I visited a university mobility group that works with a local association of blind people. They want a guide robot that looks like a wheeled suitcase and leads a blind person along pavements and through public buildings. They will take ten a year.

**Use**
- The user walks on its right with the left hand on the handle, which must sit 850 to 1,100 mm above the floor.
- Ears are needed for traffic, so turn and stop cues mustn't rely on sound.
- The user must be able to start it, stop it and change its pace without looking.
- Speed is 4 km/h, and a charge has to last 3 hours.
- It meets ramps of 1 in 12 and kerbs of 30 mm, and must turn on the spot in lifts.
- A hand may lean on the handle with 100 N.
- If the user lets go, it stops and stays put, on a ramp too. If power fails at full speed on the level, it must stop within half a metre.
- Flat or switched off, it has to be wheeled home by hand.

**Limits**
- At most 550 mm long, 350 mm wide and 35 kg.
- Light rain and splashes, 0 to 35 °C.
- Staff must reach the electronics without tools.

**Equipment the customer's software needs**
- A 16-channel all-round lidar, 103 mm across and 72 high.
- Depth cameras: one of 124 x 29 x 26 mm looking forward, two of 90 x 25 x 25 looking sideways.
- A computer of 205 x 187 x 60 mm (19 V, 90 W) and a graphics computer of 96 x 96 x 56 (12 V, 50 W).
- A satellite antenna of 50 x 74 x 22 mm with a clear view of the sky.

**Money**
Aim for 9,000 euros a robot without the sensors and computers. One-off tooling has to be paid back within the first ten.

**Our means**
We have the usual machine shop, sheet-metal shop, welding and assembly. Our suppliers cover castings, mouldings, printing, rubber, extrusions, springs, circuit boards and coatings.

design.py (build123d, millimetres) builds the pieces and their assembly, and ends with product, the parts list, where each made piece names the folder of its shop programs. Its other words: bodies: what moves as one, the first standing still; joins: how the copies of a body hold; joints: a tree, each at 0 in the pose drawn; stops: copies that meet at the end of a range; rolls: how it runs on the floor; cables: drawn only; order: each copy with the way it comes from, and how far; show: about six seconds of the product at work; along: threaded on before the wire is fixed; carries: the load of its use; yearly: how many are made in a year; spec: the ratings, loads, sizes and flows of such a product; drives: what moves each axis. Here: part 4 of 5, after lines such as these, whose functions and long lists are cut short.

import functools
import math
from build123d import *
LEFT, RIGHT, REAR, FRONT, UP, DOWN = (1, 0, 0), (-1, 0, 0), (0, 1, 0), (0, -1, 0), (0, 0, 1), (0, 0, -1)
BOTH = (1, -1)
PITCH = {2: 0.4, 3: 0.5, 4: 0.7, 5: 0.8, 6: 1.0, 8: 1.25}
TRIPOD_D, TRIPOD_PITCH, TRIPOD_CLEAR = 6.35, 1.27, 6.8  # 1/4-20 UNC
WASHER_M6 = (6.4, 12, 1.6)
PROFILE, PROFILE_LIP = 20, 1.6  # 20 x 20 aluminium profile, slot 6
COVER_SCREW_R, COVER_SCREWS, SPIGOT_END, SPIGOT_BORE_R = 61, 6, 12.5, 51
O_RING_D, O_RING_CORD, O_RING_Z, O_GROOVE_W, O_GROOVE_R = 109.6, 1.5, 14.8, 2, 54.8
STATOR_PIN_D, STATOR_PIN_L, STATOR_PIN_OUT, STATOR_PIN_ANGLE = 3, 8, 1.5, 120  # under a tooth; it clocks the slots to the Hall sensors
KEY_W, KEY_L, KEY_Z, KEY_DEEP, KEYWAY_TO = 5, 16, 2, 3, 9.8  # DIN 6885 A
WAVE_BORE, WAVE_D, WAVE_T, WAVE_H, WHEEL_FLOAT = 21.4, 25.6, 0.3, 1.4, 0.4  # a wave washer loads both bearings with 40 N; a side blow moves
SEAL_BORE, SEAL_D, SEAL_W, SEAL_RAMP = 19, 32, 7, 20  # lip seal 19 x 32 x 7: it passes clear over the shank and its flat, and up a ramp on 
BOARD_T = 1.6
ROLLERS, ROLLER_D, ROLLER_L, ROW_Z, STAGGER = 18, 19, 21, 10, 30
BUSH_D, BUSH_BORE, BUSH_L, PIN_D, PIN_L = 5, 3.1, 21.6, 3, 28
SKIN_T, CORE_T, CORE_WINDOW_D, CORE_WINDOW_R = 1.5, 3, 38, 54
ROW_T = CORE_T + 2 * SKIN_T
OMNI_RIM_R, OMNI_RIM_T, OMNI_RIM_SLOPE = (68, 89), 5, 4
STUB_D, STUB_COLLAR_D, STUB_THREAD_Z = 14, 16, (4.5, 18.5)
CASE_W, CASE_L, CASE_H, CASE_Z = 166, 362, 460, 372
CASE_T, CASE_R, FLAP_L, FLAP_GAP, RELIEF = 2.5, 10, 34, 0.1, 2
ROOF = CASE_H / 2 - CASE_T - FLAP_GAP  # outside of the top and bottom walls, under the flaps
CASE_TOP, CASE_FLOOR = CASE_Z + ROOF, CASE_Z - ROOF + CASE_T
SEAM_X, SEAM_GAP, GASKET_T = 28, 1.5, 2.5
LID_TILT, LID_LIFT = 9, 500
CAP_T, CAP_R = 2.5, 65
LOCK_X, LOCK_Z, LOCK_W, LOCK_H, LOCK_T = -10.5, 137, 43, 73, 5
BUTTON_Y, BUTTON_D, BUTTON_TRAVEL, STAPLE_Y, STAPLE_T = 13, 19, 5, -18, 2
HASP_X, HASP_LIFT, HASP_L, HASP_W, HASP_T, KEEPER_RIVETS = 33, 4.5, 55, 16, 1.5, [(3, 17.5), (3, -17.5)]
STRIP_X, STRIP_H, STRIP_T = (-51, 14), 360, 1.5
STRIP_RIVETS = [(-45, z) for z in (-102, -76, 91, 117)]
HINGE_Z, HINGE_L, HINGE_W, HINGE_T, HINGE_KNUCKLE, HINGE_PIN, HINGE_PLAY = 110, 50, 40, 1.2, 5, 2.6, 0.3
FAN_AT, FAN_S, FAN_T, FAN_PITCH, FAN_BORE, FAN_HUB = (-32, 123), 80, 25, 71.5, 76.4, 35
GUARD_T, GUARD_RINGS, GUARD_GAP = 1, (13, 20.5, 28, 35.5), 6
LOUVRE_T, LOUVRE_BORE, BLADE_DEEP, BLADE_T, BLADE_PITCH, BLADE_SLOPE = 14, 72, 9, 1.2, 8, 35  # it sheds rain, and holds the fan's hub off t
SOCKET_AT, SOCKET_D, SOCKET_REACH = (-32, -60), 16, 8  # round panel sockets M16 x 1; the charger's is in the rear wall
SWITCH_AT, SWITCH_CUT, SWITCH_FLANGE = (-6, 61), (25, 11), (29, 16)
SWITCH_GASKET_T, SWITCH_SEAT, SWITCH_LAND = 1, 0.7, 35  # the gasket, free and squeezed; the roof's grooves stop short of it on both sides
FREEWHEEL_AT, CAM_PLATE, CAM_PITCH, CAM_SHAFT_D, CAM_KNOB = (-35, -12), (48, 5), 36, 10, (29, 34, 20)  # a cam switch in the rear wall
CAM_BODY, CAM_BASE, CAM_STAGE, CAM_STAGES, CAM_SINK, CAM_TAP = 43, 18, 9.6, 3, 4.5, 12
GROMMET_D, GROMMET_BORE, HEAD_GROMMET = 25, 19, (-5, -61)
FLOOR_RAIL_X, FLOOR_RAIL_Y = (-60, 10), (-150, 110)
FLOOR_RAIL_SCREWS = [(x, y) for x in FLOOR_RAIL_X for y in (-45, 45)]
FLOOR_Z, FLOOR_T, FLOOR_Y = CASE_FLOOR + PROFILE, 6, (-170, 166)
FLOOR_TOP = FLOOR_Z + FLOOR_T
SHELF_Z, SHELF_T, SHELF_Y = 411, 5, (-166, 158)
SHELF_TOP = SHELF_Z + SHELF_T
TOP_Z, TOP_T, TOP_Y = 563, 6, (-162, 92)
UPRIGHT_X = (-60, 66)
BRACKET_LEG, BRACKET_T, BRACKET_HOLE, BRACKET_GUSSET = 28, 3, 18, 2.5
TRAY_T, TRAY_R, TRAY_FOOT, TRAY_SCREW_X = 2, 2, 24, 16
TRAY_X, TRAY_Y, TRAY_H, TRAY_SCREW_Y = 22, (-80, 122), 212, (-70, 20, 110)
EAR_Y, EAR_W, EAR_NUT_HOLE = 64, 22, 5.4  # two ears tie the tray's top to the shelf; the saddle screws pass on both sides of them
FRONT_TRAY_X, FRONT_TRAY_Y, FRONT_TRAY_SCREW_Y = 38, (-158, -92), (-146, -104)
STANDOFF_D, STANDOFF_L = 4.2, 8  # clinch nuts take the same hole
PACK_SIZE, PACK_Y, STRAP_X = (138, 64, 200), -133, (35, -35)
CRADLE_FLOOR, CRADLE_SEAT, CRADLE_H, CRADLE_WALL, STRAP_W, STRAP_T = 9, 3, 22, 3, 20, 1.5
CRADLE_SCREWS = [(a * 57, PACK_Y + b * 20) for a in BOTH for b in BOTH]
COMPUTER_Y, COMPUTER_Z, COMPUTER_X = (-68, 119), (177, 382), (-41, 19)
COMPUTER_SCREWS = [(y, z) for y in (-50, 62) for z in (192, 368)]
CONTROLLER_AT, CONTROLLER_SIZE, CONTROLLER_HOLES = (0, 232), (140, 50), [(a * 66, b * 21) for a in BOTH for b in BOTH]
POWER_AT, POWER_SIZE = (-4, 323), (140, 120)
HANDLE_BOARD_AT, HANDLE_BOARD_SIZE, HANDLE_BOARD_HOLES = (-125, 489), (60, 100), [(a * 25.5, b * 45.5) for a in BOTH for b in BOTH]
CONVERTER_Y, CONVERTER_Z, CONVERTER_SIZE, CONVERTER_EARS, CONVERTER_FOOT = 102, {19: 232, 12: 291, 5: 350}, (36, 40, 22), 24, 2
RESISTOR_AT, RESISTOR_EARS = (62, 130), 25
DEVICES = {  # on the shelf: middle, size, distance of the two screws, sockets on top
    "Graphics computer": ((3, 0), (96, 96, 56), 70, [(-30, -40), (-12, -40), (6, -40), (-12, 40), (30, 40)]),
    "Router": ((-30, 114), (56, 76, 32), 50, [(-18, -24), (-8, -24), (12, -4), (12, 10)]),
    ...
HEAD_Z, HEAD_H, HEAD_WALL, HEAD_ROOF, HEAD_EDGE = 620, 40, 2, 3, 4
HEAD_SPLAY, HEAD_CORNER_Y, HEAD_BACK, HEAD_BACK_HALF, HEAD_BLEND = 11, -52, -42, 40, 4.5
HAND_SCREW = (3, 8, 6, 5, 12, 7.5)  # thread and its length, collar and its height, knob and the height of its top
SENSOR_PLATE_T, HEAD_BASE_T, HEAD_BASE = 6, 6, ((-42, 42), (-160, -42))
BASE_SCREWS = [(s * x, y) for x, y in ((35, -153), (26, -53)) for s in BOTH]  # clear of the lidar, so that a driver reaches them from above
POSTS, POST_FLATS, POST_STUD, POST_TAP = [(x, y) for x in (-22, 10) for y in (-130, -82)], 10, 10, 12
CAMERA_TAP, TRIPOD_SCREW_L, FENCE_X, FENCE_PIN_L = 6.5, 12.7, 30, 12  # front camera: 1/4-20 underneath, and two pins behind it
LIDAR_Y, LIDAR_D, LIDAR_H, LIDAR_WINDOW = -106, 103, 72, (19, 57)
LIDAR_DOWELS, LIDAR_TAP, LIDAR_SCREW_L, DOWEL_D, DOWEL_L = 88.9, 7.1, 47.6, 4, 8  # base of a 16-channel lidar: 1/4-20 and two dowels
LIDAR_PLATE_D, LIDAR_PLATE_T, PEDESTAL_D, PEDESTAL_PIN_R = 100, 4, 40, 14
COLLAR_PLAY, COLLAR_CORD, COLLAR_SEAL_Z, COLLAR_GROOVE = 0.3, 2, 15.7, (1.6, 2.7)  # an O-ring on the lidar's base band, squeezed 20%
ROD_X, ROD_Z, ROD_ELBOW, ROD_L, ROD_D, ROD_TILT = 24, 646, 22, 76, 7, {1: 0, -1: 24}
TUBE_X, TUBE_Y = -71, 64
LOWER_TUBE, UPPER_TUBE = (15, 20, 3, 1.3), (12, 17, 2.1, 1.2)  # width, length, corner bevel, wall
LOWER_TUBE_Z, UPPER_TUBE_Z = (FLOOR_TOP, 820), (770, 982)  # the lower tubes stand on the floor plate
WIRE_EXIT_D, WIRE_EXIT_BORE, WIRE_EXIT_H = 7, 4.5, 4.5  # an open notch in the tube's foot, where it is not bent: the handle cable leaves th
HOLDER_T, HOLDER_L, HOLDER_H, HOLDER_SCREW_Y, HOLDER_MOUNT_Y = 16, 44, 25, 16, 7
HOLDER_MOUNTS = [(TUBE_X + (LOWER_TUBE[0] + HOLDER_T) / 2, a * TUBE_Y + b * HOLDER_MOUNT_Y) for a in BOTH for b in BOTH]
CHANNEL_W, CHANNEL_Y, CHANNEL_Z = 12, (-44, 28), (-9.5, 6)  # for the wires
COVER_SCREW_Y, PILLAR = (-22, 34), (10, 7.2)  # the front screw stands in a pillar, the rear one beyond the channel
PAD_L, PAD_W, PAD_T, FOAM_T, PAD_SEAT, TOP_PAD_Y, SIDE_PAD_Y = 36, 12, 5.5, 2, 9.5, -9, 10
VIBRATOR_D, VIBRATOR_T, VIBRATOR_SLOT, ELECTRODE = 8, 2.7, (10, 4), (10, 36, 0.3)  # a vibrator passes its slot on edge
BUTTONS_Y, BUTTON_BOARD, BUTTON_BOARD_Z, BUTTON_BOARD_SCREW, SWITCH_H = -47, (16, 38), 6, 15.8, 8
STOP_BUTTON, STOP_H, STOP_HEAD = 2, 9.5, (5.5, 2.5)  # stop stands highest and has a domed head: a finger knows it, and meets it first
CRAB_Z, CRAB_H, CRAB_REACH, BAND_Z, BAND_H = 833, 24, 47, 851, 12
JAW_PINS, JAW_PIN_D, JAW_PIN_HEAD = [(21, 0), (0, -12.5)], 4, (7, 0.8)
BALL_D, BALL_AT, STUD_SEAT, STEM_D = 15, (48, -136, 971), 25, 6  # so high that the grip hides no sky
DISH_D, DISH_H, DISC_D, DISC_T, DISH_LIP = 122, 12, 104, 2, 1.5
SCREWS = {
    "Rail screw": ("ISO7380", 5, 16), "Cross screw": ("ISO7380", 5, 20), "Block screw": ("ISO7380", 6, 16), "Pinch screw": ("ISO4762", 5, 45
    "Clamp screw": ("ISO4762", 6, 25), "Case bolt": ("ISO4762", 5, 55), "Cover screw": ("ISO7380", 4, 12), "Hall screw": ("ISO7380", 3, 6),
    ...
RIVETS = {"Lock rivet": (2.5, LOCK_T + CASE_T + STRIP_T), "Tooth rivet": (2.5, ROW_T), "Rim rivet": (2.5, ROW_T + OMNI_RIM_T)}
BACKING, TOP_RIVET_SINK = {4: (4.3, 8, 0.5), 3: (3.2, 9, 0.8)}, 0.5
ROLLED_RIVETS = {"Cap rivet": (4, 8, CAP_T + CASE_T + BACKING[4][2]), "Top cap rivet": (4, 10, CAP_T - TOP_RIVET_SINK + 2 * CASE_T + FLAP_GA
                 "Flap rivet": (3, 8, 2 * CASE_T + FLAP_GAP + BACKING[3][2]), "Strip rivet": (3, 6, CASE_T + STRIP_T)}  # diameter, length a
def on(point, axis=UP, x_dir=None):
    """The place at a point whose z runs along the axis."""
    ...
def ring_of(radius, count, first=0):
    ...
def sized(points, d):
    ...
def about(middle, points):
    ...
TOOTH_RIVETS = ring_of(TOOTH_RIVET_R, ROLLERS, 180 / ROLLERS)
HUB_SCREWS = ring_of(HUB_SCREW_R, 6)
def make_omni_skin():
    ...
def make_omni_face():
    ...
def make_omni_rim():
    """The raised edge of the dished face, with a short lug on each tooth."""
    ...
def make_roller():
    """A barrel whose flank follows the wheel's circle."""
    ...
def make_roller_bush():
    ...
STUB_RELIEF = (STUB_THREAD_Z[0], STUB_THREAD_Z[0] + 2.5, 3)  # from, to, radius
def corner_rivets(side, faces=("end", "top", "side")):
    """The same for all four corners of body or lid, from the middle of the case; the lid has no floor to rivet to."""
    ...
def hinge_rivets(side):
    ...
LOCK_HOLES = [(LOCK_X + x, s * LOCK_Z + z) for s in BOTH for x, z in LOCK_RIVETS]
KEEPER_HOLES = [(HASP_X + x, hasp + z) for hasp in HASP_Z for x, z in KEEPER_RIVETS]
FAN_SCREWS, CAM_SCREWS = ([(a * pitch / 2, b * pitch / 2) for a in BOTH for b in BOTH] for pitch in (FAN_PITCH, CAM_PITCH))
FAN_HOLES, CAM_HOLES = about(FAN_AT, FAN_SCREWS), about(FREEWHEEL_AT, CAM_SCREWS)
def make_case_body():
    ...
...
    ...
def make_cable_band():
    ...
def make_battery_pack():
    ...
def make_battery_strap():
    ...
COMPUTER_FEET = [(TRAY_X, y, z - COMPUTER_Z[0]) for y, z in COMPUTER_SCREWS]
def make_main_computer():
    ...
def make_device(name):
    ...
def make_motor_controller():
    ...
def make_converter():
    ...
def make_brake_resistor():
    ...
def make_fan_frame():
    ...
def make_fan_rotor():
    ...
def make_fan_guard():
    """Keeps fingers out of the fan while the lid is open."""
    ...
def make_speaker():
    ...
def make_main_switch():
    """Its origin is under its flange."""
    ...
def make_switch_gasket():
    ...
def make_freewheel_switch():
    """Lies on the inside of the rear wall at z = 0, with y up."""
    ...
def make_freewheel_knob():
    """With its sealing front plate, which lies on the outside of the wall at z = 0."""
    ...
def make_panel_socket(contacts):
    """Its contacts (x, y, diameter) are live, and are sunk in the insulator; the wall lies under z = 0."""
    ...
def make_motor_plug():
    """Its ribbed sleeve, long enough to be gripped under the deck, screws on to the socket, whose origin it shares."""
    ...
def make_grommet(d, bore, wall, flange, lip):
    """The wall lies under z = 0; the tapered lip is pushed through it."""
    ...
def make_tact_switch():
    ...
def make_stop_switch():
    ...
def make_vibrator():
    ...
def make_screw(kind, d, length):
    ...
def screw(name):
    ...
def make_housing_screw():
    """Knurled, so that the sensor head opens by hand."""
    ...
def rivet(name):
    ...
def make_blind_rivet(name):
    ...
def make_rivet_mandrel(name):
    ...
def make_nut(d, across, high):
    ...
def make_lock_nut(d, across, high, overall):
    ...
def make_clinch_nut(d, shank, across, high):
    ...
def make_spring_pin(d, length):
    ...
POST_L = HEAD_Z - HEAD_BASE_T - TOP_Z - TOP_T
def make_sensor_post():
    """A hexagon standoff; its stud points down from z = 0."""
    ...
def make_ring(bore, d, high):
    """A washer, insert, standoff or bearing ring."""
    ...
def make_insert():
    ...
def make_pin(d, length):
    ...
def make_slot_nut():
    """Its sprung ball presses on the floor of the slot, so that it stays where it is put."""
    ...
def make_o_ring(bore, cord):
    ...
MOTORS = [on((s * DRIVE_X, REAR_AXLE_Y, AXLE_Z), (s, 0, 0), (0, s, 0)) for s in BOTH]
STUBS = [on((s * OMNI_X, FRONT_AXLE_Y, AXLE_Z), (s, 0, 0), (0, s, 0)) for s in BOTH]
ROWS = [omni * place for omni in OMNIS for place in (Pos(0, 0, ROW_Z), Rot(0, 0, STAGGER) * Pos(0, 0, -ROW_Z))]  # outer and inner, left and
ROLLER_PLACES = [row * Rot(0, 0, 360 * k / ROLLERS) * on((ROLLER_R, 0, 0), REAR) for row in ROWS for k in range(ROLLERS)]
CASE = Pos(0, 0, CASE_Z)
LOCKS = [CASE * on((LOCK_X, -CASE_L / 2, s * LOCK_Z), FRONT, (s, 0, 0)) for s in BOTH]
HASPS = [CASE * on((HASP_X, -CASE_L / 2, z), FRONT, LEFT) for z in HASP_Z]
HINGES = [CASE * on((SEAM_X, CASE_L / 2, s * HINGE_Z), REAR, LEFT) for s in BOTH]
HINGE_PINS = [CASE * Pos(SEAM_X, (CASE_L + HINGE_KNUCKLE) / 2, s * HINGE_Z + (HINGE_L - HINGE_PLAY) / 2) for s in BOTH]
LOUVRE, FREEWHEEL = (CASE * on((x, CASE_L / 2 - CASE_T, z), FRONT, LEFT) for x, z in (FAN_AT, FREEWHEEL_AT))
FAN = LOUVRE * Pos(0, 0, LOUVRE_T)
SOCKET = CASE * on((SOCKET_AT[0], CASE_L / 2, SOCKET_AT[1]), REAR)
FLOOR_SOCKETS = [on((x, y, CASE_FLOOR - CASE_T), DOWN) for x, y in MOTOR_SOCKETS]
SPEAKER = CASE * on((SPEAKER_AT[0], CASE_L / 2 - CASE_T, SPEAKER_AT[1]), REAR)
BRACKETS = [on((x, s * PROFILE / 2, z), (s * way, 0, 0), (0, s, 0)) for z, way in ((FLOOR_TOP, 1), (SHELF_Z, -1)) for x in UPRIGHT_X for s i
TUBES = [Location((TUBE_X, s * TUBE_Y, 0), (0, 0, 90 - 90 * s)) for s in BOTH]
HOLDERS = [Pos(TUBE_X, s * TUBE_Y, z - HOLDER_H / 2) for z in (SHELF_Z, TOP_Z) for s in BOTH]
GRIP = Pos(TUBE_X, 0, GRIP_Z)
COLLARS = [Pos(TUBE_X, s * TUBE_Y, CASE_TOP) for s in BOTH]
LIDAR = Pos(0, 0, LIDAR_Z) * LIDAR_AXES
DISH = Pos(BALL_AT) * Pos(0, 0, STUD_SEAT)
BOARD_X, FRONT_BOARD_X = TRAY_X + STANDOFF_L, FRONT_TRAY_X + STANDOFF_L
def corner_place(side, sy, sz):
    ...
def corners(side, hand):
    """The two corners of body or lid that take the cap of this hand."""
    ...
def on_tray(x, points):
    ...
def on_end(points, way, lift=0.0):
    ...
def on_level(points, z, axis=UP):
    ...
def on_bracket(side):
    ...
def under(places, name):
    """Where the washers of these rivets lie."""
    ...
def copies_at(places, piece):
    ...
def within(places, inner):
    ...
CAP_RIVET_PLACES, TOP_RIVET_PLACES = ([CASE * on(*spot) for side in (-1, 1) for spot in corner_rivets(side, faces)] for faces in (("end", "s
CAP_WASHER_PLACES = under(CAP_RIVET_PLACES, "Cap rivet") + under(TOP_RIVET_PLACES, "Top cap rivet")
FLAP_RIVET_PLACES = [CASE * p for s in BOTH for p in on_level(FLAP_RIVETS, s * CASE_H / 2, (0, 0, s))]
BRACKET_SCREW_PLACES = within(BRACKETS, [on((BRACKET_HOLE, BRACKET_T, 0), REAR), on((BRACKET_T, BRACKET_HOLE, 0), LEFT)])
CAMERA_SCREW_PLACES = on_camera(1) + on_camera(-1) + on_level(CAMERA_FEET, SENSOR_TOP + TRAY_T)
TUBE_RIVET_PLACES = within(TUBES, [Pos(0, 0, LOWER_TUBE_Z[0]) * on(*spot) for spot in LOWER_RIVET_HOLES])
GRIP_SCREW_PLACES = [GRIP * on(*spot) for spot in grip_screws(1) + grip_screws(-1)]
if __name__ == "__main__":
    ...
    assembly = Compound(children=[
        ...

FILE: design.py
        *copies_at(within(ROWS, [Pos(0, 0, -ROW_T / 2)]) + within(ROWS[1::2], [Pos(0, 0, CORE_T / 2)]), make_omni_skin()),  # Omni skin
        *copies_at(within(ROWS[::2], [Pos(0, 0, CORE_T / 2)]), make_omni_face()),  # Omni face
        *copies_at(within(ROWS[::2], [Pos(0, 0, ROW_T / 2)]), make_omni_rim()),  # Omni rim
        *copies_at(within(ROWS[::2], on_level(TOOTH_RIVETS, ROW_T / 2 + OMNI_RIM_T)), rivet("Rim rivet")),  # Rim rivet
        *copies_at(within(ROWS[1::2], on_level(TOOTH_RIVETS, ROW_T / 2)), rivet("Tooth rivet")),  # Tooth rivet

        *copies_at([row * p for row, way in zip(ROWS, 2 * BOTH) for p in on_level(HUB_SCREWS, way * ROW_T / 2, (0, 0, way))], screw("Hub screw")),  # Hub screw
        *copies_at(within(ROLLER_PLACES, [Pos(0, 0, -PIN_L / 2)]), make_pin(PIN_D, PIN_L)),  # Roller pin
        *copies_at(ROLLER_PLACES, make_roller_bush()),  # Roller bush
        *copies_at(ROLLER_PLACES, make_roller()),  # Roller

        CASE * make_case_body(),  # Case body-1
        CASE * make_case_lid(),  # Case lid-1
        *copies_at([corner_place(*corner) for corner in corners(-1, 1)], make_body_cap_a()),  # Body cap A
        *copies_at([corner_place(*corner) for corner in corners(-1, -1)], make_body_cap_b()),  # Body cap B
        corner_place(*corners(1, 1)[0]) * make_lid_cap_a(),  # Lid cap A-1
        corner_place(*corners(1, -1)[0]) * make_lid_cap_b(),  # Lid cap B-1
        corner_place(*corners(1, 1)[1]) * make_lower_lid_cap_a(),  # Lower lid cap A-1
        corner_place(*corners(1, -1)[1]) * make_lower_lid_cap_b(),  # Lower lid cap B-1
        *copies_at(CAP_RIVET_PLACES, rivet("Cap rivet")),  # Cap rivet
        *copies_at(TOP_RIVET_PLACES, rivet("Top cap rivet")),  # Top cap rivet
        *copies_at(CAP_WASHER_PLACES, make_ring(*BACKING[4])),  # Cap washer
        *copies_at(FLAP_RIVET_PLACES, rivet("Flap rivet")),  # Flap rivet
        *copies_at(under(FLAP_RIVET_PLACES, "Flap rivet"), make_ring(*BACKING[3])),  # Flap washer
        *copies_at([CASE * on((SEAM_X, s * (CASE_L / 2 - CASE_T), 0), (0, 0, s), LEFT) for s in BOTH], make_long_rim_strip()),  # Long rim strip
        CASE * on((SEAM_X, 0, ROOF - CASE_T), FRONT, LEFT) * make_short_rim_strip(),  # Short rim strip-1
        CASE * make_seam_gasket(),  # Seam gasket-1
        Pos(0, 0, CASE_TOP) * make_roof_coaming(),  # Roof coaming-1
        CASE * on((0, CASE_T + STRIP_T - CASE_L / 2, 0), FRONT, LEFT) * make_lock_strip(),  # Lock strip-1
        *copies_at(on_end(STRIP_RIVETS, FRONT), rivet("Strip rivet")),  # Strip rivet
        *copies_at(LOCKS, make_lock_case()),  # Lock case
        *copies_at(LOCKS, make_lock_button()),  # Lock button
        *copies_at(on_end(LOCK_HOLES, FRONT, LOCK_T), rivet("Lock rivet")),  # Lock rivet
        *copies_at(HASPS, make_keeper()),  # Keeper
        *copies_at(HASPS, make_hasp()),  # Hasp
        *copies_at(on_end(KEEPER_HOLES, FRONT, HASP_T), make_blind_rivet("Keeper rivet")),  # Keeper rivet
        *copies_at(on_end(KEEPER_HOLES, FRONT, HASP_T), make_rivet_mandrel("Keeper rivet")),  # Keeper rivet mandrel
        *copies_at(HINGES, make_fixed_leaf()),  # Fixed leaf
        *copies_at(HINGES, make_moving_leaf()),  # Moving leaf
        *copies_at(HINGE_PINS, make_hinge_pin()),  # Hinge pin
        *copies_at(on_end(hinge_rivets(-1) + hinge_rivets(1), REAR, HINGE_T), make_blind_rivet("Hinge rivet")),  # Hinge rivet
        *copies_at(on_end(hinge_rivets(-1) + hinge_rivets(1), REAR, HINGE_T), make_rivet_mandrel("Hinge rivet")),  # Hinge rivet mandrel
        *copies_at(COLLARS, make_tube_collar()),  # Tube collar
        COLLARS[1] * make_front_sealant(),  # Front sealant-1
        COLLARS[0] * make_rear_sealant(),  # Rear sealant-1
        LOUVRE * make_fan_louvre(),  # Fan louvre-1
        FAN * make_fan_frame(),  # Fan frame-1
        FAN * make_fan_rotor(),  # Fan rotor-1
        FAN * Pos(0, 0, FAN_T) * make_fan_guard(),  # Fan guard-1
        *copies_at(on_end(FAN_HOLES, REAR), screw("Fan screw")),  # Fan screw
        *copies_at(within(on_end(FAN_HOLES, REAR), [on((0, 0, -CASE_T - LOUVRE_T - FAN_T - GUARD_T), DOWN)]), make_lock_nut(4, 7, 3.2, 5)),  # Fan nut
        SOCKET * make_panel_socket(sized(ring_of(3, 3, 60), 2.2)),  # Charging socket-1
        *copies_at(FLOOR_SOCKETS, make_panel_socket(sized(ring_of(1.9, 3, 60), 2.2) + sized(ring_of(4.8, 8, 22.5), 1))),  # Motor socket
        *copies_at(FLOOR_SOCKETS, make_motor_plug()),  # Motor plug
        *copies_at(within([SOCKET, *FLOOR_SOCKETS], [on((0, 0, -CASE_T), DOWN)]), make_nut(SOCKET_D, 19, 2.5)),  # Socket nut
        Pos(*SWITCH_AT, CASE_TOP + SWITCH_SEAT) * make_main_switch(),  # Main switch-1
        Pos(*SWITCH_AT, CASE_TOP) * make_switch_gasket(),  # Switch gasket-1
        FREEWHEEL * make_freewheel_switch(),  # Freewheel switch-1
        FREEWHEEL * on((0, 0, -CASE_T), DOWN, RIGHT) * make_freewheel_knob(),  # Freewheel knob-1
        *copies_at(on_end(CAM_HOLES, REAR, CAM_PLATE[1] / 2), screw("Freewheel screw")),  # Freewheel screw
        SPEAKER * make_speaker(),  # Speaker-1

        *copies_at([on((x, FLOOR_RAIL_Y[1], CASE_FLOOR + PROFILE / 2), FRONT, LEFT) for x in FLOOR_RAIL_X], make_floor_rail()),  # Floor rail
        Pos(0, 0, FLOOR_Z) * make_floor_plate(),  # Floor plate-1
        *copies_at(on_level(FLOOR_RAIL_SCREWS, CASE_FLOOR + RAIL_CORE, DOWN), screw("Floor screw")),  # Floor screw
        *copies_at([Pos(x, 0, FLOOR_TOP) for x in UPRIGHT_X], make_upright()),  # Upright
        *copies_at(BRACKETS, make_corner_bracket()),  # Corner bracket
        *copies_at(within(BRACKETS, [on((-PROFILE_LIP, BRACKET_HOLE, 0), LEFT, REAR)]), make_slot_nut()),  # Slot nut
        *copies_at(BRACKET_SCREW_PLACES, screw("Bracket screw")),  # Bracket screw
        Pos(0, 0, SHELF_Z) * make_shelf(),  # Shelf-1
        Pos(0, 0, TOP_Z) * make_top_plate(),  # Top plate-1
        *copies_at(on_level([(x, 0) for x in UPRIGHT_X], TOP_Z + TOP_T), screw("Top screw")),  # Top screw
        Pos(TRAY_X, 0, FLOOR_TOP) * make_equipment_tray(),  # Equipment tray-1
        Pos(FRONT_TRAY_X, 0, SHELF_TOP) * make_front_tray(),  # Front tray-1
        Pos(0, PACK_Y, FLOOR_TOP) * make_battery_cradle(),  # Battery cradle-1
        *copies_at(on_level(TRAY_FEET, FLOOR_TOP + TRAY_T) + on_level(CRADLE_SCREWS, FLOOR_TOP + CRADLE_SEAT) + on_tray(TRAY_X + TRAY_T, COMPUTER_SCREWS)
                   + on_level(FRONT_TRAY_FEET, SHELF_TOP + TRAY_T) + on_level(FRONT_TRAY_FEET, TOP_Z - TRAY_T, DOWN), screw("Tray screw")),  # Tray screw
        *copies_at(on_tray(TRAY_X, TRAY_STANDOFFS) + on_tray(FRONT_TRAY_X, FRONT_STANDOFFS), make_ring(3, STANDOFF_D, STANDOFF_L)),  # Standoff
        *copies_at(on_tray(BOARD_X + BOARD_T, TRAY_STANDOFFS) + on_tray(FRONT_BOARD_X + BOARD_T, FRONT_STANDOFFS) + on_level(RESISTOR_FEET, FLOOR_TOP + 2), screw("Board screw")),  # Board screw
        Pos(0, PACK_Y, FLOOR_TOP + CRADLE_FLOOR) * make_battery_pack(),  # Battery pack-1
        *copies_at([Pos(x, PACK_Y, FLOOR_TOP + CRADLE_FLOOR) for x in STRAP_X], make_battery_strap()),  # Battery strap
        Pos(0, 0, COMPUTER_Z[0]) * make_main_computer(),  # Main computer-1
        on((BOARD_X, *CONTROLLER_AT), LEFT, REAR) * make_motor_controller(),  # Motor controller-1
        on((BOARD_X, *POWER_AT), LEFT, REAR) * make_power_board(),  # Power board-1
        on((FRONT_BOARD_X, *HANDLE_BOARD_AT), LEFT, REAR) * make_handle_board(),  # Handle board-1
        on((TRAY_X + TRAY_T, CONVERTER_Y, CONVERTER_Z[19]), LEFT, REAR) * make_converter(),  # Converter 19 V-1
        on((TRAY_X + TRAY_T, CONVERTER_Y, CONVERTER_Z[12]), LEFT, REAR) * make_converter(),  # Converter 12 V-1
        on((TRAY_X + TRAY_T, CONVERTER_Y, CONVERTER_Z[5]), LEFT, REAR) * make_converter(),  # Converter 5 V-1
        *copies_at([on((TRAY_X, y, z), RIGHT) for y, z in CONVERTER_SCREWS], make_clinch_nut(3, STANDOFF_D, 6.3, 1.5)),  # Clinch nut
        *copies_at(on_level(TRAY_EARS, SHELF_Z - TRAY_T, DOWN), make_clinch_nut(4, EAR_NUT_HOLE, 7.9, 2)),  # Ear nut
        *copies_at(on_level(TRAY_EARS, SHELF_TOP), screw("Ear screw")),  # Ear screw
        *copies_at(on_tray(TRAY_X + TRAY_T + CONVERTER_FOOT, CONVERTER_SCREWS), screw("Converter screw")),  # Converter screw
        Pos(*RESISTOR_AT, FLOOR_TOP) * make_brake_resistor(),  # Brake resistor-1
        Pos(*DEVICES["Graphics computer"][0], SHELF_TOP) * make_device("Graphics computer"),  # Graphics computer-1
        Pos(*DEVICES["Router"][0], SHELF_TOP) * make_device("Router"),  # Router-1
        Pos(*DEVICES["Network switch"][0], SHELF_TOP) * make_device("Network switch"),  # Network switch-1
        Pos(*DEVICES["Lidar interface"][0], SHELF_TOP) * make_device("Lidar interface"),  # Lidar interface-1
        Pos(*DEVICES["Satellite receiver"][0], SHELF_TOP) * make_device("Satellite receiver"),  # Satellite receiver-1
        Pos(*DEVICES["USB hub"][0], SHELF_TOP) * make_device("USB hub"),  # USB hub-1
        Pos(*DEVICES["Inertial unit"][0], SHELF_TOP) * make_device("Inertial unit"),  # Inertial unit-1
        Pos(*DEVICES["Audio amplifier"][0], SHELF_TOP) * make_device("Audio amplifier"),  # Audio amplifier-1
        *copies_at(on_level(DEVICE_FEET, SHELF_Z, DOWN), screw("Device screw")),  # Device screw

        *copies_at(on_level(POSTS, TOP_Z + TOP_T), make_sensor_post()),  # Sensor post
        Pos(0, 0, HEAD_Z - HEAD_BASE_T) * make_head_base(),  # Head base-1
        *copies_at(on_level(POSTS, HEAD_Z), screw("Post screw")),  # Post screw
        Pos(0, 0, HEAD_Z) * make_sensor_plate(),  # Sensor plate-1
        *copies_at(on_level(BASE_SCREWS, SENSOR_TOP), screw("Base screw")),  # Base screw
        Pos(*HEAD_GROMMET, SENSOR_TOP) * make_grommet(GROMMET_D, GROMMET_BORE, SENSOR_PLATE_T, 2, 1),  # Head grommet-1
        *copies_at(on_level(FENCE_PINS, HEAD_Z), make_spring_pin(DOWEL_D, FENCE_PIN_L)),  # Fence pin
        *copies_at([on_bracket(s) for s in BOTH], make_side_camera_bracket()),  # Side camera bracket
        camera_place(0, CAMERA_SET) * make_camera("front"),  # Front camera-1
        camera_place(0, CAMERA_SET) * make_camera_glass("front"),  # Front camera glass-1
        *copies_at([camera_place(s, CAMERA_SET) for s in BOTH], make_camera("side")),  # Side camera
        *copies_at([camera_place(s, CAMERA_SET) for s in BOTH], make_camera_glass("side")),  # Side camera glass
        on((*TRIPOD_AT, HEAD_Z), DOWN) * make_ring(*WASHER_M6),  # Front camera washer-1
        on((*TRIPOD_AT, HEAD_Z - WASHER_M6[2]), DOWN) * make_screw("ISO4762", TRIPOD_D, TRIPOD_SCREW_L),  # Front camera screw-1
        *copies_at(CAMERA_SCREW_PLACES, screw("Camera screw")),  # Camera screw
        Pos(0, 0, SENSOR_TOP) * LIDAR_AXES * make_lidar_pedestal(),  # Lidar pedestal-1
        LIDAR * Pos(0, 0, -LIDAR_PLATE_T) * make_lidar_plate(),  # Lidar plate-1
        *copies_at(within([LIDAR], on_level(DOWELS, -LIDAR_PLATE_T) + on_level(PEDESTAL_PINS, -LIDAR_PLATE_T - PEDESTAL_PIN_DEEP))
                   + on_level(PEDESTAL_SEATS, SENSOR_TOP + PEDESTAL_PIN_DEEP, DOWN), make_spring_pin(DOWEL_D, DOWEL_L)),  # Lidar dowel
        LIDAR * make_lidar(),  # Lidar-1
        LIDAR * Pos(0, 0, LIDAR_WINDOW[0]) * make_lidar_window(),  # Lidar window-1
        on((0, LIDAR_Y, HEAD_Z), DOWN) * make_ring(*WASHER_M6),  # Lidar washer-1
        on((0, LIDAR_Y, HEAD_Z - WASHER_M6[2]), DOWN) * make_screw("ISO4762", TRIPOD_D, LIDAR_SCREW_L),  # Lidar screw-1
        Pos(0, 0, HEAD_Z) * make_head_housing(),  # Head housing-1
        LIDAR * Pos(0, 0, COLLAR_SEAL_Z) * make_o_ring(LIDAR_D, COLLAR_CORD),  # Collar seal-1
        *copies_at([on((x, HEAD_BACK, HEAD_Z + z), REAR) for x, _, z in HEAD_SCREWS], make_housing_screw()),  # Housing screw
        LIDAR * Pos(0, 0, LIDAR_H) * make_lidar_cap(),  # Lidar cap-1
        *copies_at([on((s * ROD_X, HEAD_BACK, ROD_Z), REAR, LEFT) for s in BOTH], make_rod_base()),  # Rod base
        *copies_at([Location((s * ROD_X, HEAD_BACK + ROD_ELBOW, ROD_Z), (-ROD_TILT[s], 0, 0)) for s in BOTH], make_rod_antenna()),  # Rod antenna
        *copies_at([on((s * ROD_X, HEAD_BACK - HEAD_WALL, ROD_Z), FRONT) for s in BOTH], make_ring(*WASHER_M6)),  # Rod washer
        *copies_at([on((s * ROD_X, HEAD_BACK - HEAD_WALL - WASHER_M6[2], ROD_Z), FRONT) for s in BOTH], make_nut(6, 10, 3.2)),  # Rod nut

        *copies_at(HOLDERS, make_tube_holder()),  # Tube holder
        *copies_at(on_level(HOLDER_MOUNTS, SHELF_TOP) + on_level(HOLDER_MOUNTS, TOP_Z + TOP_T), screw("Holder screw")),  # Holder screw
        *copies_at(HOLDERS, make_tube_saddle()),  # Tube saddle
        *copies_at(within(HOLDERS, [on((HOLDER_X[1], s * HOLDER_SCREW_Y, 0), LEFT) for s in BOTH]), screw("Saddle screw")),  # Saddle screw
        *copies_at(within(TUBES, [Pos(0, 0, LOWER_TUBE_Z[0])]), make_lower_tube()),  # Lower tube
        *copies_at(within(TUBES, [Pos(0, 0, UPPER_TUBE_Z[0])]), make_upper_tube()),  # Upper tube
        *copies_at(TUBE_RIVET_PLACES, make_blind_rivet("Tube rivet")),  # Tube rivet
        *copies_at(TUBE_RIVET_PLACES, make_rivet_mandrel("Tube rivet")),  # Tube rivet mandrel
        on((TUBE_X, -TUBE_Y - LOWER_TUBE[1] / 2, FLOOR_TOP + WIRE_EXIT_H), FRONT) * make_grommet(WIRE_EXIT_D, WIRE_EXIT_BORE, LOWER_TUBE[3], 1, 0.4),  # Tube grommet-1
        GRIP * make_grip_body(),  # Grip body-1
        GRIP * make_grip_cover(),  # Grip cover-1
        *copies_at(GRIP_SCREW_PLACES, screw("Grip screw")),  # Grip screw
        *copies_at([GRIP * on((0, y, COVER_SCREW_Z), DOWN) for y in COVER_SCREW_Y], screw("Grip cover screw")),  # Grip cover screw
        GRIP * Pos(0, BUTTONS_Y, BUTTON_BOARD_Z - BOARD_T) * make_button_board(),  # Button board-1
        *copies_at([GRIP * place for k, place in enumerate(SWITCHES) if k != STOP_BUTTON], make_tact_switch()),  # Tact switch
        GRIP * SWITCHES[STOP_BUTTON] * make_stop_switch(),  # Stop switch-1
        GRIP * make_button_potting(),  # Button potting-1
        *copies_at([GRIP * on((0, BUTTONS_Y + s * BUTTON_BOARD_SCREW, BUTTON_BOARD_Z - BOARD_T), DOWN) for s in BOTH], screw("Button screw")),  # Button screw
        GRIP * Pos(0, sum(COVER_SCREW_Y) / 2, CHANNEL_Z[0]) * make_touch_electrode(),  # Touch electrode-1
        *copies_at(within([GRIP], PADS), make_pad_foam()),  # Pad foam
        *copies_at(within([GRIP], within(PADS, [Pos(0, 0, FOAM_T)])), make_vibrator_pad()),  # Vibrator pad
        *copies_at(within([GRIP], within(PADS, [Pos(0, 0, FOAM_T + VIBRATOR_T + 0.3)])), make_vibrator()),  # Vibrator

        Pos(TUBE_X, -TUBE_Y, CRAB_Z) * make_crab_clamp(),  # Crab clamp-1
        *copies_at(on_level(about((TUBE_X, -TUBE_Y), JAW_PINS), CRAB_Z), make_jaw_pin()),  # Jaw pin
        Pos(TUBE_X, -TUBE_Y, BAND_Z) * make_cable_band(),  # Cable band-1
        ARM_PLACE * make_ball_arm(),  # Ball arm-1
        ARM_PLACE * make_arm_lever(),  # Arm lever-1
        Pos(BALL_AT) * make_ball_stud(),  # Ball stud-1
        DISH * make_thumb_wheel(),  # Thumb wheel-1
        DISH * make_antenna_dish(),  # Antenna dish-1
        DISH * Pos(0, 0, DISC_Z - TRIPOD_NUT[1] - 0.9) * make_nut(TRIPOD_D, *TRIPOD_NUT),  # Stud nut-1
        *copies_at(within([DISH], on_level(GNSS_SCREWS, DISC_Z)), make_insert()),  # Dish insert
        DISH * Pos(0, 0, DISC_Z) * make_ground_disc(),  # Ground disc-1
        DISH * Pos(0, 0, DISC_Z + DISC_T) * make_satellite_antenna(),  # Satellite antenna-1
        *copies_at(within([DISH], on_level(GNSS_SCREWS, DISC_Z + DISC_T + 4)), screw("Antenna screw")),  # Antenna screw
    ])


def one(name, *numbers):
    return [f"{name}-{k}" for k in numbers or (1,)]


def run(name, first, last):
    return one(name, *range(first, last + 1))


def made(material, finish, **more):
    return {"material": material, "finish": finish, **more}


def bought(name, material, finish, grams, threads=(), **more):
    return {"bought": name, "material": material, "finish": finish, "grams": grams, **({"threads": list(threads)} if threads else {}), **more}


def thread(d, start, end, male=False, pitch=None):
    return {"male": male, "d": d, "pitch": pitch or PITCH[d], "from": list(start), "to": list(end)}


def device(name, title, finish, grams):
    screws = DEVICES[name][2]
    return bought(title, "aluminium", finish, grams, [thread(3, (0, s * screws / 2, 0), (0, s * screws / 2, 6)) for s in BOTH])


def spring_pin(d, length, grams):
    return bought(f"slotted spring pin ISO 8752 {d} x {length}, heavy duty", "spring steel", "oiled spring steel", grams)


def tripod_screw(inches, length, grams):
    return bought(f"socket cap screw 1/4-20 x {inches} inch", "steel", "stainless steel", grams, [thread(TRIPOD_D, (0, 0, min(0, 27 - length)), (0, 0, -length), True, TRIPOD_PITCH)])


ALLOY, SHEET, EXTRUDED = "aluminium 6061-T6", "aluminium 5052-H32", "aluminium 6063-T6"
BLACK, SHELL, CAPS, GREY, CHAMPAGNE = "#1b1c1e anodised", "#26282a plastic", "#33383b plastic", "#55565a plastic", "#a8927e anodised"
MOTOR = "frameless outer-rotor motor 112 x 26, 27 slots, 30 poles, 24 V 280 W, 10 N m rated, 20 N m peak"
LOCK, HASP, HINGE = "trunk lock 43 x 73 with sprung sliding button", "hinged hasp 55 with keeper, for a trunk lock", "loose-pin butt hinge 50 x 40 x 1.2, stainless steel"
FAN_NAME, LIDAR_NAME, ROD = "axial fan 80 x 80 x 25, 12 V 7.2 W, 124 m3/h, 177 Pa, speed set by its own thermistor", "lidar, 16 channels, 103 x 72, 12 V 8 W", "hinged rod antenna 2.4 GHz with bulkhead socket"
FRONT_CAMERA, SIDE_CAMERA = "stereo depth camera 124 x 29 x 26, 95 mm baseline, USB 5 V 3.5 W", "stereo depth camera 90 x 25 x 25, 50 mm baseline, USB 5 V 2.5 W"
CAM_SWITCH = "rotary cam switch 0-1, 16 A, 6-pole, with front plate 48 x 48, IP65"
MOUNT = "crab clamp with double ball arm, 170 between the balls, and 1/4-20 stud"
BLIND = [("Hinge rivet", "blind rivet 3 x 7, dome, aluminium, grip 3 to 4.5", "aluminium"), ("Keeper rivet", "blind rivet 3 x 8, dome, aluminium, grip 3.5 to 5", "aluminium"),
         ("Tube rivet", "blind rivet 3 x 6, dome, aluminium, grip 1.5 to 3.5", "black paint")]
STAINLESS_SCREWS = ("Grip screw", "Grip cover screw", "Antenna screw", "Hub screw", "Cover screw", "Cross screw", "Fan screw", "Rail screw", "Block screw", "Pinch screw", "Clamp screw", "Case bolt",
                    "Freewheel screw")
PANEL_THREAD, PLUG_THREAD = (thread(SOCKET_D, (0, 0, a), (0, 0, b), True, 1) for a, b in ((0, -SOCKET_REACH), (SOCKET_REACH, 2)))

MADE = {
    "Deck plate": made(ALLOY, BLACK), "Chassis rail": made(ALLOY, BLACK), "Cross member": made(EXTRUDED, BLACK), "Axle block": made(ALLOY, "aluminium"),
    "Motor clamp": made(ALLOY, "aluminium"), "Clamp plate": made("stainless steel 304", "stainless steel"), "Case spacer": made(ALLOY, BLACK),
    "Motor axle": made("alloy steel 42CrMo4", "zinc steel"), "Stator carrier": made(ALLOY, "aluminium"), "Motor shell": made(ALLOY, BLACK), "Motor cover": made(ALLOY, BLACK),
    "Tyre": made("rubber NR", "#3a3836 rubber"), "Hall board": made("FR4", "green plastic"),
    # Motor and stub axles take the blows of kerbs: their bar is bought quenched and tempered, as 42CrMo4+QT
    "Stub axle": made("alloy steel 42CrMo4", "zinc steel", threads=[thread(8, (0, 0, STUB_THREAD_Z[1]), (0, 0, STUB_RELIEF[1]), True)]),
    "Bearing sleeve": made(ALLOY, "aluminium"), "Axle washer": made("stainless steel 303", "stainless steel"), "Omni hub": made(ALLOY, "aluminium"),
    "Omni core": made(SHEET, "aluminium"), "Omni skin": made(SHEET, "aluminium"),
    "Omni face": made(SHEET, "aluminium"), "Omni rim": made(SHEET, "aluminium"), "Roller bush": made("brass C360", "brass"), "Roller": made("rubber NR", "#323234 rubber"),
    "Case body": made("ASA", SHELL), "Case lid": made("ASA", SHELL),
    "Body cap A": made("PA12", CAPS), "Body cap B": made("PA12", CAPS), "Lid cap A": made("PA12", CAPS), "Lid cap B": made("PA12", CAPS),
    "Lower lid cap A": made("PA12", CAPS), "Lower lid cap B": made("PA12", CAPS), "Roof coaming": made("PA12", SHELL),
    "Long rim strip": made(EXTRUDED, BLACK), "Short rim strip": made(EXTRUDED, BLACK), "Lock strip": made(SHEET, "aluminium"), "Tube collar": made("PA12", CAPS),
    "Floor rail": made(EXTRUDED, "aluminium"), "Floor plate": made(ALLOY, "aluminium"), "Upright": made(EXTRUDED, "aluminium"),
    "Shelf": made(ALLOY, "aluminium"), "Top plate": made(ALLOY, "aluminium"), "Equipment tray": made(SHEET, "aluminium"), "Front tray": made(SHEET, "aluminium"),
    "Battery cradle": made("PA12", GREY), "Power board": made("FR4", "green plastic"), "Handle board": made("FR4", "green plastic"), "Button board": made("FR4", "green plastic"),
    "Head base": made(ALLOY, BLACK), "Sensor plate": made(ALLOY, BLACK), "Side camera bracket": made(SHEET, "aluminium"),
    "Lidar pedestal": made(ALLOY, "aluminium"), "Lidar plate": made(ALLOY, "aluminium"), "Head housing": made("PA12", GREY), "Lidar cap": made("PA12", GREY),
    "Tube holder": made(ALLOY, "aluminium"), "Tube saddle": made(ALLOY, "aluminium"), "Lower tube": made(EXTRUDED, CHAMPAGNE), "Upper tube": made(EXTRUDED, CHAMPAGNE),
    "Grip body": made("PA12", GREY), "Grip cover": made("PA12", GREY), "Vibrator pad": made("PA12", GREY), "Pad foam": made("foam", "black foam"), "Touch electrode": made("copper", "copper"),
    "Antenna dish": made("PA12", SHELL), "Ground disc": made(SHEET, "aluminium"), "Fan louvre": made("PA12", SHELL),
}

BOUGHT = {
    **{name: {"bought": f"{kind} {'' if kind == 'TAPPING' else 'M'}{d}x{length}", **({"finish": "stainless steel"} if name in STAINLESS_SCREWS else {})} for name, (kind, d, length) in SCREWS.items()},
    **{name: {"bought": f"RIVET {d}x{grip:g}"} for name, (d, grip) in RIVETS.items()},
    **{name: bought(f"semi-tubular rivet {d} x {length}, oval head, steel, grips {length - 0.6 * d:.1f}", "mild steel", "zinc steel", round(0.0067 * d * d * length, 2), set=True)
       for name, (d, length, _) in ROLLED_RIVETS.items()},
    "Cap washer": bought("small washer ISO 7092 M4, 8 x 0.5", "mild steel", "zinc steel", 0.14), "Flap washer": bought("large washer ISO7093 M3, 9 x 0.8", "mild steel", "zinc steel", 0.35),
    **{name: bought(title, "aluminium AlMg3.5", finish, 0.16, set=True) for name, title, finish in BLIND},
    **{f"{name} mandrel": bought(title, "mild steel", "zinc steel", 0.21, set=True) for name, title, _ in BLIND},
    **{f"{name} bearing {ring}": bought("sealed deep-groove ball bearing 6001-2RS C3, 12 x 28 x 8", "bearing steel 100Cr6", "steel", grams)
       for name in ("Cover", "Hub") for ring, grams in (("inner", 6), ("outer", 15))},
    **{f"Shell bearing {ring}": bought("sealed deep-groove ball bearing 6904-2RS C3, 20 x 37 x 9", "bearing steel 100Cr6", "steel", grams) for ring, grams in (("inner", 11), ("outer", 25))},
    "Wave washer": bought(f"wave spring washer {WAVE_D} x {WAVE_BORE} x {WAVE_T}, 40 N at a height of {WAVE_H}", "spring steel", "blackened spring steel", 0.37, flexible=True),
    "Rod washer": {"bought": "ISO7089 M6"}, "Lidar washer": {"bought": "ISO7089 M6"}, "Front camera washer": {"bought": "ISO7089 M6"},
    "Axle nut": {"bought": "ISO7040 M8"}, "Fan nut": {"bought": "ISO10511 M4"}, "Rod nut": {"bought": "ISO4035 M6x0.75"},
    "Clinch nut": {"bought": "CLINCH M3"}, "Ear nut": {"bought": "CLINCH M4"}, "O-ring": {"bought": f"ORING {O_RING_D}x{O_RING_CORD}"}, "Collar seal": {"bought": f"ORING {LIDAR_D}x{COLLAR_CORD}"},
    "Standoff": {"bought": f"STANDOFF M3x{STANDOFF_L}"}, "Dish insert": {"bought": "INSERT M4x6"},
    "Roller pin": bought(f"hardened dowel pin {PIN_D} m6 x {PIN_L}, stainless steel C1, ISO 8734", "hardened stainless steel", "stainless steel", 1.5),
    "Lidar dowel": spring_pin(DOWEL_D, DOWEL_L, 0.45), "Fence pin": spring_pin(DOWEL_D, FENCE_PIN_L, 0.7), "Stator pin": spring_pin(STATOR_PIN_D, STATOR_PIN_L, 0.25),
    "Key": bought(f"parallel key DIN6885 A {KEY_W} x {KEY_W} x {KEY_L}, steel C45", "steel C45", "steel", 2.9),
    "Circlip": bought("shaft circlip DIN 471 15 x 1, groove 14.3 x 1.1", "spring steel", "blackened spring steel", 0.7, flexible=True),
    "Stub circlip": bought("shaft circlip DIN 471 14 x 1, groove 13.4 x 1.1", "stainless steel", "stainless steel", 0.65, flexible=True),
    "Potting": bought("neutral-cure silicone potting compound", "silicone", "black rubber", 0.8),
    "Button potting": bought("clear two-part polyurethane potting resin", "polyurethane rubber", "clear", 0.4),
    **{f"{name} sealant": bought("one-part polyurethane sealant", "polyurethane rubber", "black rubber", 0.35) for name in ("Front", "Rear")},
    "Seam gasket": bought(f"self-adhesive soft closed-cell EPDM foam tape, {GASKET_T} thick, trimmed to the rim", "foam", "black foam", 1),
    "Lip seal": bought(f"rotary shaft seal {SEAL_BORE} x {SEAL_D} x {SEAL_W}, type A, nbr", "rubber", "black rubber", 7.4),
    "Slot nut": bought("T-slot nut for profile 20, slot 6, M5, drop-in with sprung ball, steel", "mild steel", "zinc steel", 2.7, [thread(5, (0, 0, 1.3), (0, 0, -3.1))]),
    "Corner bracket": bought("die-cast gusset bracket 28 x 28 x 20 for profile 20", "aluminium A380", "aluminium", 12),
    "Sensor post": bought(f"male-female hexagon standoff M6 x {POST_L} + {POST_STUD}, {POST_FLATS} across flats, steel", "mild steel", "zinc steel", 30,
                          [thread(6, (0, 0, 0), (0, 0, -POST_STUD), True), thread(6, (0, 0, POST_L), (0, 0, POST_L - POST_TAP))]),
    "Housing screw": bought("knurled thumb screw M3 x 8, head 12 x 7.5, with nylon patch", "stainless steel", "stainless steel", 3.7, [thread(3, (0, 0, 0), (0, 0, -HAND_SCREW[1]), True)]),
    "Lidar screw": tripod_screw("1 7/8", LIDAR_SCREW_L, 14), "Front camera screw": tripod_screw("1/2", TRIPOD_SCREW_L, 5),
    "Stud nut": bought("hexagon nut 1/4-20", "steel", "stainless steel", 3, [thread(TRIPOD_D, (0, 0, 0), (0, 0, TRIPOD_NUT[1]), pitch=TRIPOD_PITCH)]),
    "Socket nut": bought("hex lock nut M16x1, 19 across flats, 2.5 high", "brass", "nickel", 2, [thread(SOCKET_D, (0, 0, 0), (0, 0, 2.5), pitch=1)]),
    "Head grommet": bought("push-in rubber cable grommet 25 x 19 for a 6 mm wall", "rubber", "black rubber", 3),
    "Tube grommet": bought("slit push-in rubber cable grommet 7 x 4.5 for a 1.3 mm wall", "rubber", "black rubber", 0.15),
    "Stator": bought(MOTOR, "electrical steel", "steel", 610), "Winding": bought(MOTOR, "copper", "copper", 340), "Magnet ring": bought(MOTOR, "steel and neodymium", "nickel", 380),
    "Encoder ring": bought("magnetic encoder ring 42 x 32, 64 poles", "bonded ferrite", "black plastic", 5),
    "Encoder reader": bought("magnetic encoder read head, 4096 steps a turn, 5 V", "FR4", "blue plastic", 2),
    "Lock case": bought(LOCK, "steel", "chrome", 60), "Lock button": bought(LOCK, "steel", "chrome", 14), "Keeper": bought(HASP, "steel", "chrome", 9), "Hasp": bought(HASP, "steel", "chrome", 13),
    "Fixed leaf": bought(HINGE, "stainless steel", "stainless steel", 11.5), "Moving leaf": bought(HINGE, "stainless steel", "stainless steel", 10.4),
    "Hinge pin": bought(HINGE, "stainless steel", "stainless steel", 3),
    "Fan frame": bought(FAN_NAME, "PBT", "black plastic", 65), "Fan rotor": bought(FAN_NAME, "PBT", "dark grey plastic", 45),
    "Fan guard": bought("finger guard for an 80 mm fan, holes 71.5 apart", "steel", "zinc steel", 21),
    "Charging socket": bought("sealed round charging socket M16 x 1, 3 female contacts, keyed, push-pull, 7 A", "brass", "nickel", 12, [PANEL_THREAD]),
    "Motor socket": bought("sealed round panel socket M16 x 1, 3 contacts of 25 A and 8 for signals, keyed", "brass", "nickel", 14, [PANEL_THREAD, PLUG_THREAD]),
    "Motor plug": bought("sealed round cable plug M16 x 1, 3 pins of 25 A and 8 for signals, keyed", "PA6", "black plastic", 20, [thread(SOCKET_D, (0, 0, 2.5), (0, 0, SOCKET_REACH), pitch=1)]),
    "Main switch": bought("sealed snap-in rocker switch 29 x 16 with metal rocker, IP67, 1-pole, 30 V 10 A", "PA6", "chrome", 9),
    "Switch gasket": bought("closed-cell EPDM panel gasket 29 x 16 x 1, for a 25 x 11 cut-out", "foam", "black foam", 0.03),
    "Freewheel switch": bought(CAM_SWITCH, "PA6", "dark grey plastic", 90, [thread(4, (x, y, 0), (x, y, CAM_TAP)) for x, y in CAM_SCREWS]),
    "Freewheel knob": bought(CAM_SWITCH, "PA6", "black plastic", 20),
    "Speaker": bought("waterproof loudspeaker 40 x 16, 8 ohm, 2 W", "steel", "black plastic", 28),
    "Battery pack": bought("lithium-ion battery pack 25.2 V 28 Ah, 40 A, with protection board and thermistor", "lithium cells", "#27406b plastic", 3900),
    "Battery strap": bought("hook-and-loop strap 20 x 600", "fabric", "black fabric", 12, flexible=True),
    "Cable band": bought("hook-and-loop strap 12 x 100", "fabric", "black fabric", 2, flexible=True),
    "Main computer": bought("mini computer 205 x 187 x 60 with fan, 19 V 90 W", "aluminium", "dark grey paint", 1800, [thread(4, (x, y, z), (x - 9, y, z)) for x, y, z in COMPUTER_FEET]),
    "Motor controller": bought("brushless motor controller, two channels, 12 to 56 V, 40 A each, with brake chopper", "FR4", "black plastic", 130),
    "Brake resistor": bought("brake resistor 2 ohm 50 W in an aluminium housing", "aluminium", "gold", 32),
    **{f"Converter {volts} V": bought(f"DC converter 24 V to {volts} V, {amps} A", "aluminium", "aluminium", 75) for volts, amps in ((19, 6), (12, 8), (5, 6))},
    "Graphics computer": device("Graphics computer", "embedded graphics computer with fan, 12 V 50 W", "grey paint", 750),
    "Router": device("Router", "mobile router with two antenna sockets, 5 V 6 W", "white plastic", 160),
    "Network switch": device("Network switch", "network switch, 4 ports, 12 V 3 W", "blue paint", 170),
    "Lidar interface": device("Lidar interface", "lidar interface box, 12 V", "black plastic", 110),
    "Satellite receiver": device("Satellite receiver", "multi-band satellite receiver, USB 5 V 1 W", "red paint", 50),
    "USB hub": device("USB hub", "powered USB hub, 3 ports, 5 V", "black plastic", 40),
    "Inertial unit": device("Inertial unit", "inertial unit with altimeter, USB 5 V 0.5 W", "orange paint", 15),
    "Audio amplifier": device("Audio amplifier", "USB sound module with step-up class-D amplifier, 5 V 2.5 W, gives 2 W into 8 ohm", "black paint", 14),
    "Front camera": bought(FRONT_CAMERA, "aluminium", "aluminium", 105, [thread(TRIPOD_D, CAMERA_TRIPOD, Vector(CAMERA_TRIPOD) + Vector(0, CAMERA_TAP), pitch=TRIPOD_PITCH)]),
    "Side camera": bought(SIDE_CAMERA, "aluminium", "aluminium", 65, [thread(3, (x, y, z), (x, y, z + CAMERA_TAP)) for x, y, z in CAMERA_TAPS]),
    "Front camera glass": bought(FRONT_CAMERA, "glass", "#08090b plastic", 11), "Side camera glass": bought(SIDE_CAMERA, "glass", "#08090b plastic", 7),
    "Lidar": bought(LIDAR_NAME, "aluminium", "aluminium", 790, [thread(TRIPOD_D, (0, 0, 0), (0, 0, LIDAR_TAP), pitch=TRIPOD_PITCH)]), "Lidar window": bought(LIDAR_NAME, "PC", "#0a3f66 plastic", 40),
    "Rod base": bought(ROD, "brass", "black plastic", 6, [thread(6, (0, 0, 0), (0, 0, -7), True, 0.75)]), "Rod antenna": bought(ROD, "TPE", "black plastic", 6),
    "Tact switch": bought("sealed tactile switch 6 x 6 x 8, IP67, surface mount, 4 N", "PA6", "black plastic", 0.35),
    "Stop switch": bought("sealed tactile switch 6 x 6 x 9.5 with domed head, normally closed, IP67, surface mount, 4 N", "PA6", "black plastic", 0.45),
    "Vibrator": bought("coin vibration motor 8 x 2.7, 3 V 0.2 W", "steel", "steel", 0.8),
    "Crab clamp": bought(MOUNT, "aluminium", BLACK, 70), "Ball arm": bought(MOUNT, "aluminium", BLACK, 115, [thread(5, *ARM_THREAD)]),
    "Arm lever": bought(MOUNT, "stainless steel", "chrome", 15, [thread(5, *ARM_THREAD, True)]),
    "Jaw pin": bought(MOUNT, "stainless steel", "stainless steel", 2.7), "Thumb wheel": bought(MOUNT, "aluminium", BLACK, 16),
    "Ball stud": bought(MOUNT, "stainless steel", "stainless steel", 20, [thread(TRIPOD_D, (0, 0, STUD_SEAT), (0, 0, STUD_SEAT + DISC_Z - 0.6), True, TRIPOD_PITCH)]),
    "Satellite antenna": bought("multi-band satellite antenna 50 x 74 x 22, 3 to 5 V", "PC", "#1c1e21 plastic", 120),
}


# What moves, and what holds it

def way_of(place):
    return [round(v, 4) for v in (place * Pos(0, 0, 1)).position - place.position]


def spot_of(place):
    return [round(v, 3) for v in place.position]


def nth(name, k, each):
    """The k-th set of so many copies."""
    return run(name, (k - 1) * each + 1, k * each)


def with_mandrels(rivets):
    return rivets + [c.replace("-", " mandrel-") for c in rivets]


def every(k, *names):
    return [f"{name}-{k}" for name in names]


def hinge(name, fixed, at, axis, **more):
    return {"name": name, "type": "hinge", "on": fixed, "moves": name, "at": list(at), "axis": list(axis), **more}


def slide(name, at, axis, travel, **more):
    return {"name": name, "type": "slide", "on": "frame", "moves": name, "at": list(at), "axis": list(axis), "range": [0, travel], **more}


def stop(joint, at, *between):
    return {"joint": joint, "at": at, "between": list(between)}


def joined(how, *pairs):
    return [[a, b, how] for a, b in pairs]


SIDES = [(1, "left", LEFT, RIGHT), (2, "right", RIGHT, LEFT)]  # number, name, outward, inward
LEVELS = [(1, "upper", UP), (2, "lower", DOWN)]
ROW_SKINS = {1: ("Omni skin-1", "Omni face-1"), 2: ("Omni skin-2", "Omni skin-5"), 3: ("Omni skin-3", "Omni face-2"), 4: ("Omni skin-4", "Omni skin-6")}
ALL_ROLLERS = range(1, len(ROLLER_PLACES) + 1)
TRAY_MOUNTS, FRONT_MOUNTS = range(1, len(TRAY_STANDOFFS) + 1), range(len(TRAY_STANDOFFS) + 1, len(TRAY_STANDOFFS + FRONT_STANDOFFS) + 1)
BODY_RIVETS = [len(corner_rivets(-1, faces)) for faces in (("end", "side"), ("top",))]
LID_WASHERS = [*range(BODY_RIVETS[0] + 1, len(CAP_RIVET_PLACES) + 1), *range(len(CAP_RIVET_PLACES) + BODY_RIVETS[1] + 1, len(CAP_WASHER_PLACES) + 1)]
LID_CAPS = every(1, "Lid cap A", "Lower lid cap A", "Lid cap B", "Lower lid cap B")
HASP_OPEN, ANTENNA_TILT = 183, 8
LID_FOOT, LID_WAY = (SEAM_X, 0, CASE_Z - CASE_H / 2 - CAP_T), [round(v, 4) for v in (math.sin(math.radians(LID_TILT)), 0, math.cos(math.radians(LID_TILT)))]


def rotor_copies(k):
    return every(k, "Tyre", "Motor shell", "Lip seal", "Magnet ring", "Motor cover", "O-ring", "Encoder ring", "Shell bearing outer", "Cover bearing outer") + nth("Cover screw", k, COVER_SCREWS)


def omni_copies(k):
    return (every(k, "Omni hub", "Omni rim") + nth("Hub bearing outer", k, 2) + nth("Omni core", k, 2) + [*ROW_SKINS[2 * k - 1], *ROW_SKINS[2 * k]]
            + nth("Tooth rivet", k, ROLLERS) + nth("Rim rivet", k, ROLLERS) + nth("Roller pin", k, 2 * ROLLERS) + nth("Hub screw", k, 2 * len(HUB_SCREWS)))


BODIES = {
    "frame": one("Deck plate"),
    **{f"{side} drive wheel": rotor_copies(k) for k, side, _, _ in SIDES},
    **{f"{side} omni wheel": omni_copies(k) for k, side, _, _ in SIDES},
    **{f"roller {n}": every(n, "Roller", "Roller bush") for n in ALL_ROLLERS},
    **{f"{name} hinge pin": one("Hinge pin", k) for k, name, _ in LEVELS},
    "lid": (one("Case lid") + LID_CAPS + one("Keeper", 1, 2) + one("Moving leaf", 1, 2) + one("Cap washer", *LID_WASHERS)
            + with_mandrels(run("Keeper rivet", 1, len(KEEPER_HOLES)) + nth("Hinge rivet", 2, len(hinge_rivets(1))))
            + run("Cap rivet", BODY_RIVETS[0] + 1, len(CAP_RIVET_PLACES)) + run("Top cap rivet", BODY_RIVETS[1] + 1, len(TOP_RIVET_PLACES))),
    **{f"{name} button": one("Lock button", k) for k, name, _ in LEVELS},
    **{f"{name} hasp": one("Hasp", k) for k, name, _ in LEVELS},
    "antenna": every(1, "Ball stud", "Thumb wheel", "Antenna dish", "Stud nut", "Ground disc", "Satellite antenna") + one("Dish insert", 1, 2) + one("Antenna screw", 1, 2),
}

JOINTS = [
    *[hinge(f"{side} drive wheel", "frame", spot_of(place), LEFT) for side, place in zip(("left", "right"), MOTORS)],
    *[hinge(f"{side} omni wheel", "frame", spot_of(place), LEFT) for side, place in zip(("left", "right"), STUBS)],
    *[hinge(f"roller {n}", f"{'left' if n <= 2 * ROLLERS else 'right'} omni wheel", spot_of(place), way_of(place)) for n, place in zip(ALL_ROLLERS, ROLLER_PLACES)],
    *[slide(f"{name} button", spot_of(LOCKS[k - 1] * Pos(0, BUTTON_Y, LOCK_T)), way, BUTTON_TRAVEL, holds_by=every(k, "Lock case", "Lock button")) for k, name, way in LEVELS],
    # The left wheels stop the lid from swinging. With the hasps open and the hinge pins drawn by hand, it tips out from under the head and lifts off.
    *[slide(f"{name} hinge pin", spot_of(HINGE_PINS[k - 1]), UP, HINGE_L, comes_out=True) for k, name, _ in LEVELS],
    {"name": "lid", "type": "turn-slide", "on": "frame", "moves": "lid", "at": list(LID_FOOT), "axis": LID_WAY, "about": list(REAR), "comes_out": True, "holds_by": "hand",
     "range": {"turn": [0, LID_TILT], "slide": [0, LID_LIFT]},
     "after": {**{f"{name} {part}": way for _, name, _ in LEVELS for part, way in (("hasp", 90), ("hinge pin", HINGE_L))}, "lid.turn": LID_TILT}},
    *[hinge(f"{name} hasp", "lid", spot_of(HASPS[k - 1] * Pos(0, 0, HASP_LIFT)), UP, range=[0, HASP_OPEN],
            after={f"{name} button": BUTTON_TRAVEL}, holds_by=every(k, "Hasp", "Lock button")) for k, name, _ in LEVELS],
    {"name": "antenna", "type": "ball", "on": "frame", "moves": "antenna", "at": list(BALL_AT), "axis": list(UP), "holds_by": ["Ball arm-1", "Ball stud-1"],
     "range": {"tilt": [-ANTENNA_TILT, ANTENNA_TILT], "lean": [-ANTENNA_TILT, ANTENNA_TILT], "turn": [-45, 45]}},
]

STOPS = [
    *[stop(f"{name} hinge pin", 0, *every(k, "Hinge pin", "Fixed leaf")) for k, name, _ in LEVELS],
    *[stop(f"{name} button", at, *every(k, "Lock button", "Lock case")) for k, name, _ in LEVELS for at in (0, BUTTON_TRAVEL)],
    *[stop(f"{name} hasp", 0, *every(k, "Hasp", "Lock case")) for k, name, _ in LEVELS],
    *[stop(f"{name} hasp", HASP_OPEN, f"Hasp-{k}", "Case lid-1") for k, name, _ in LEVELS],
]
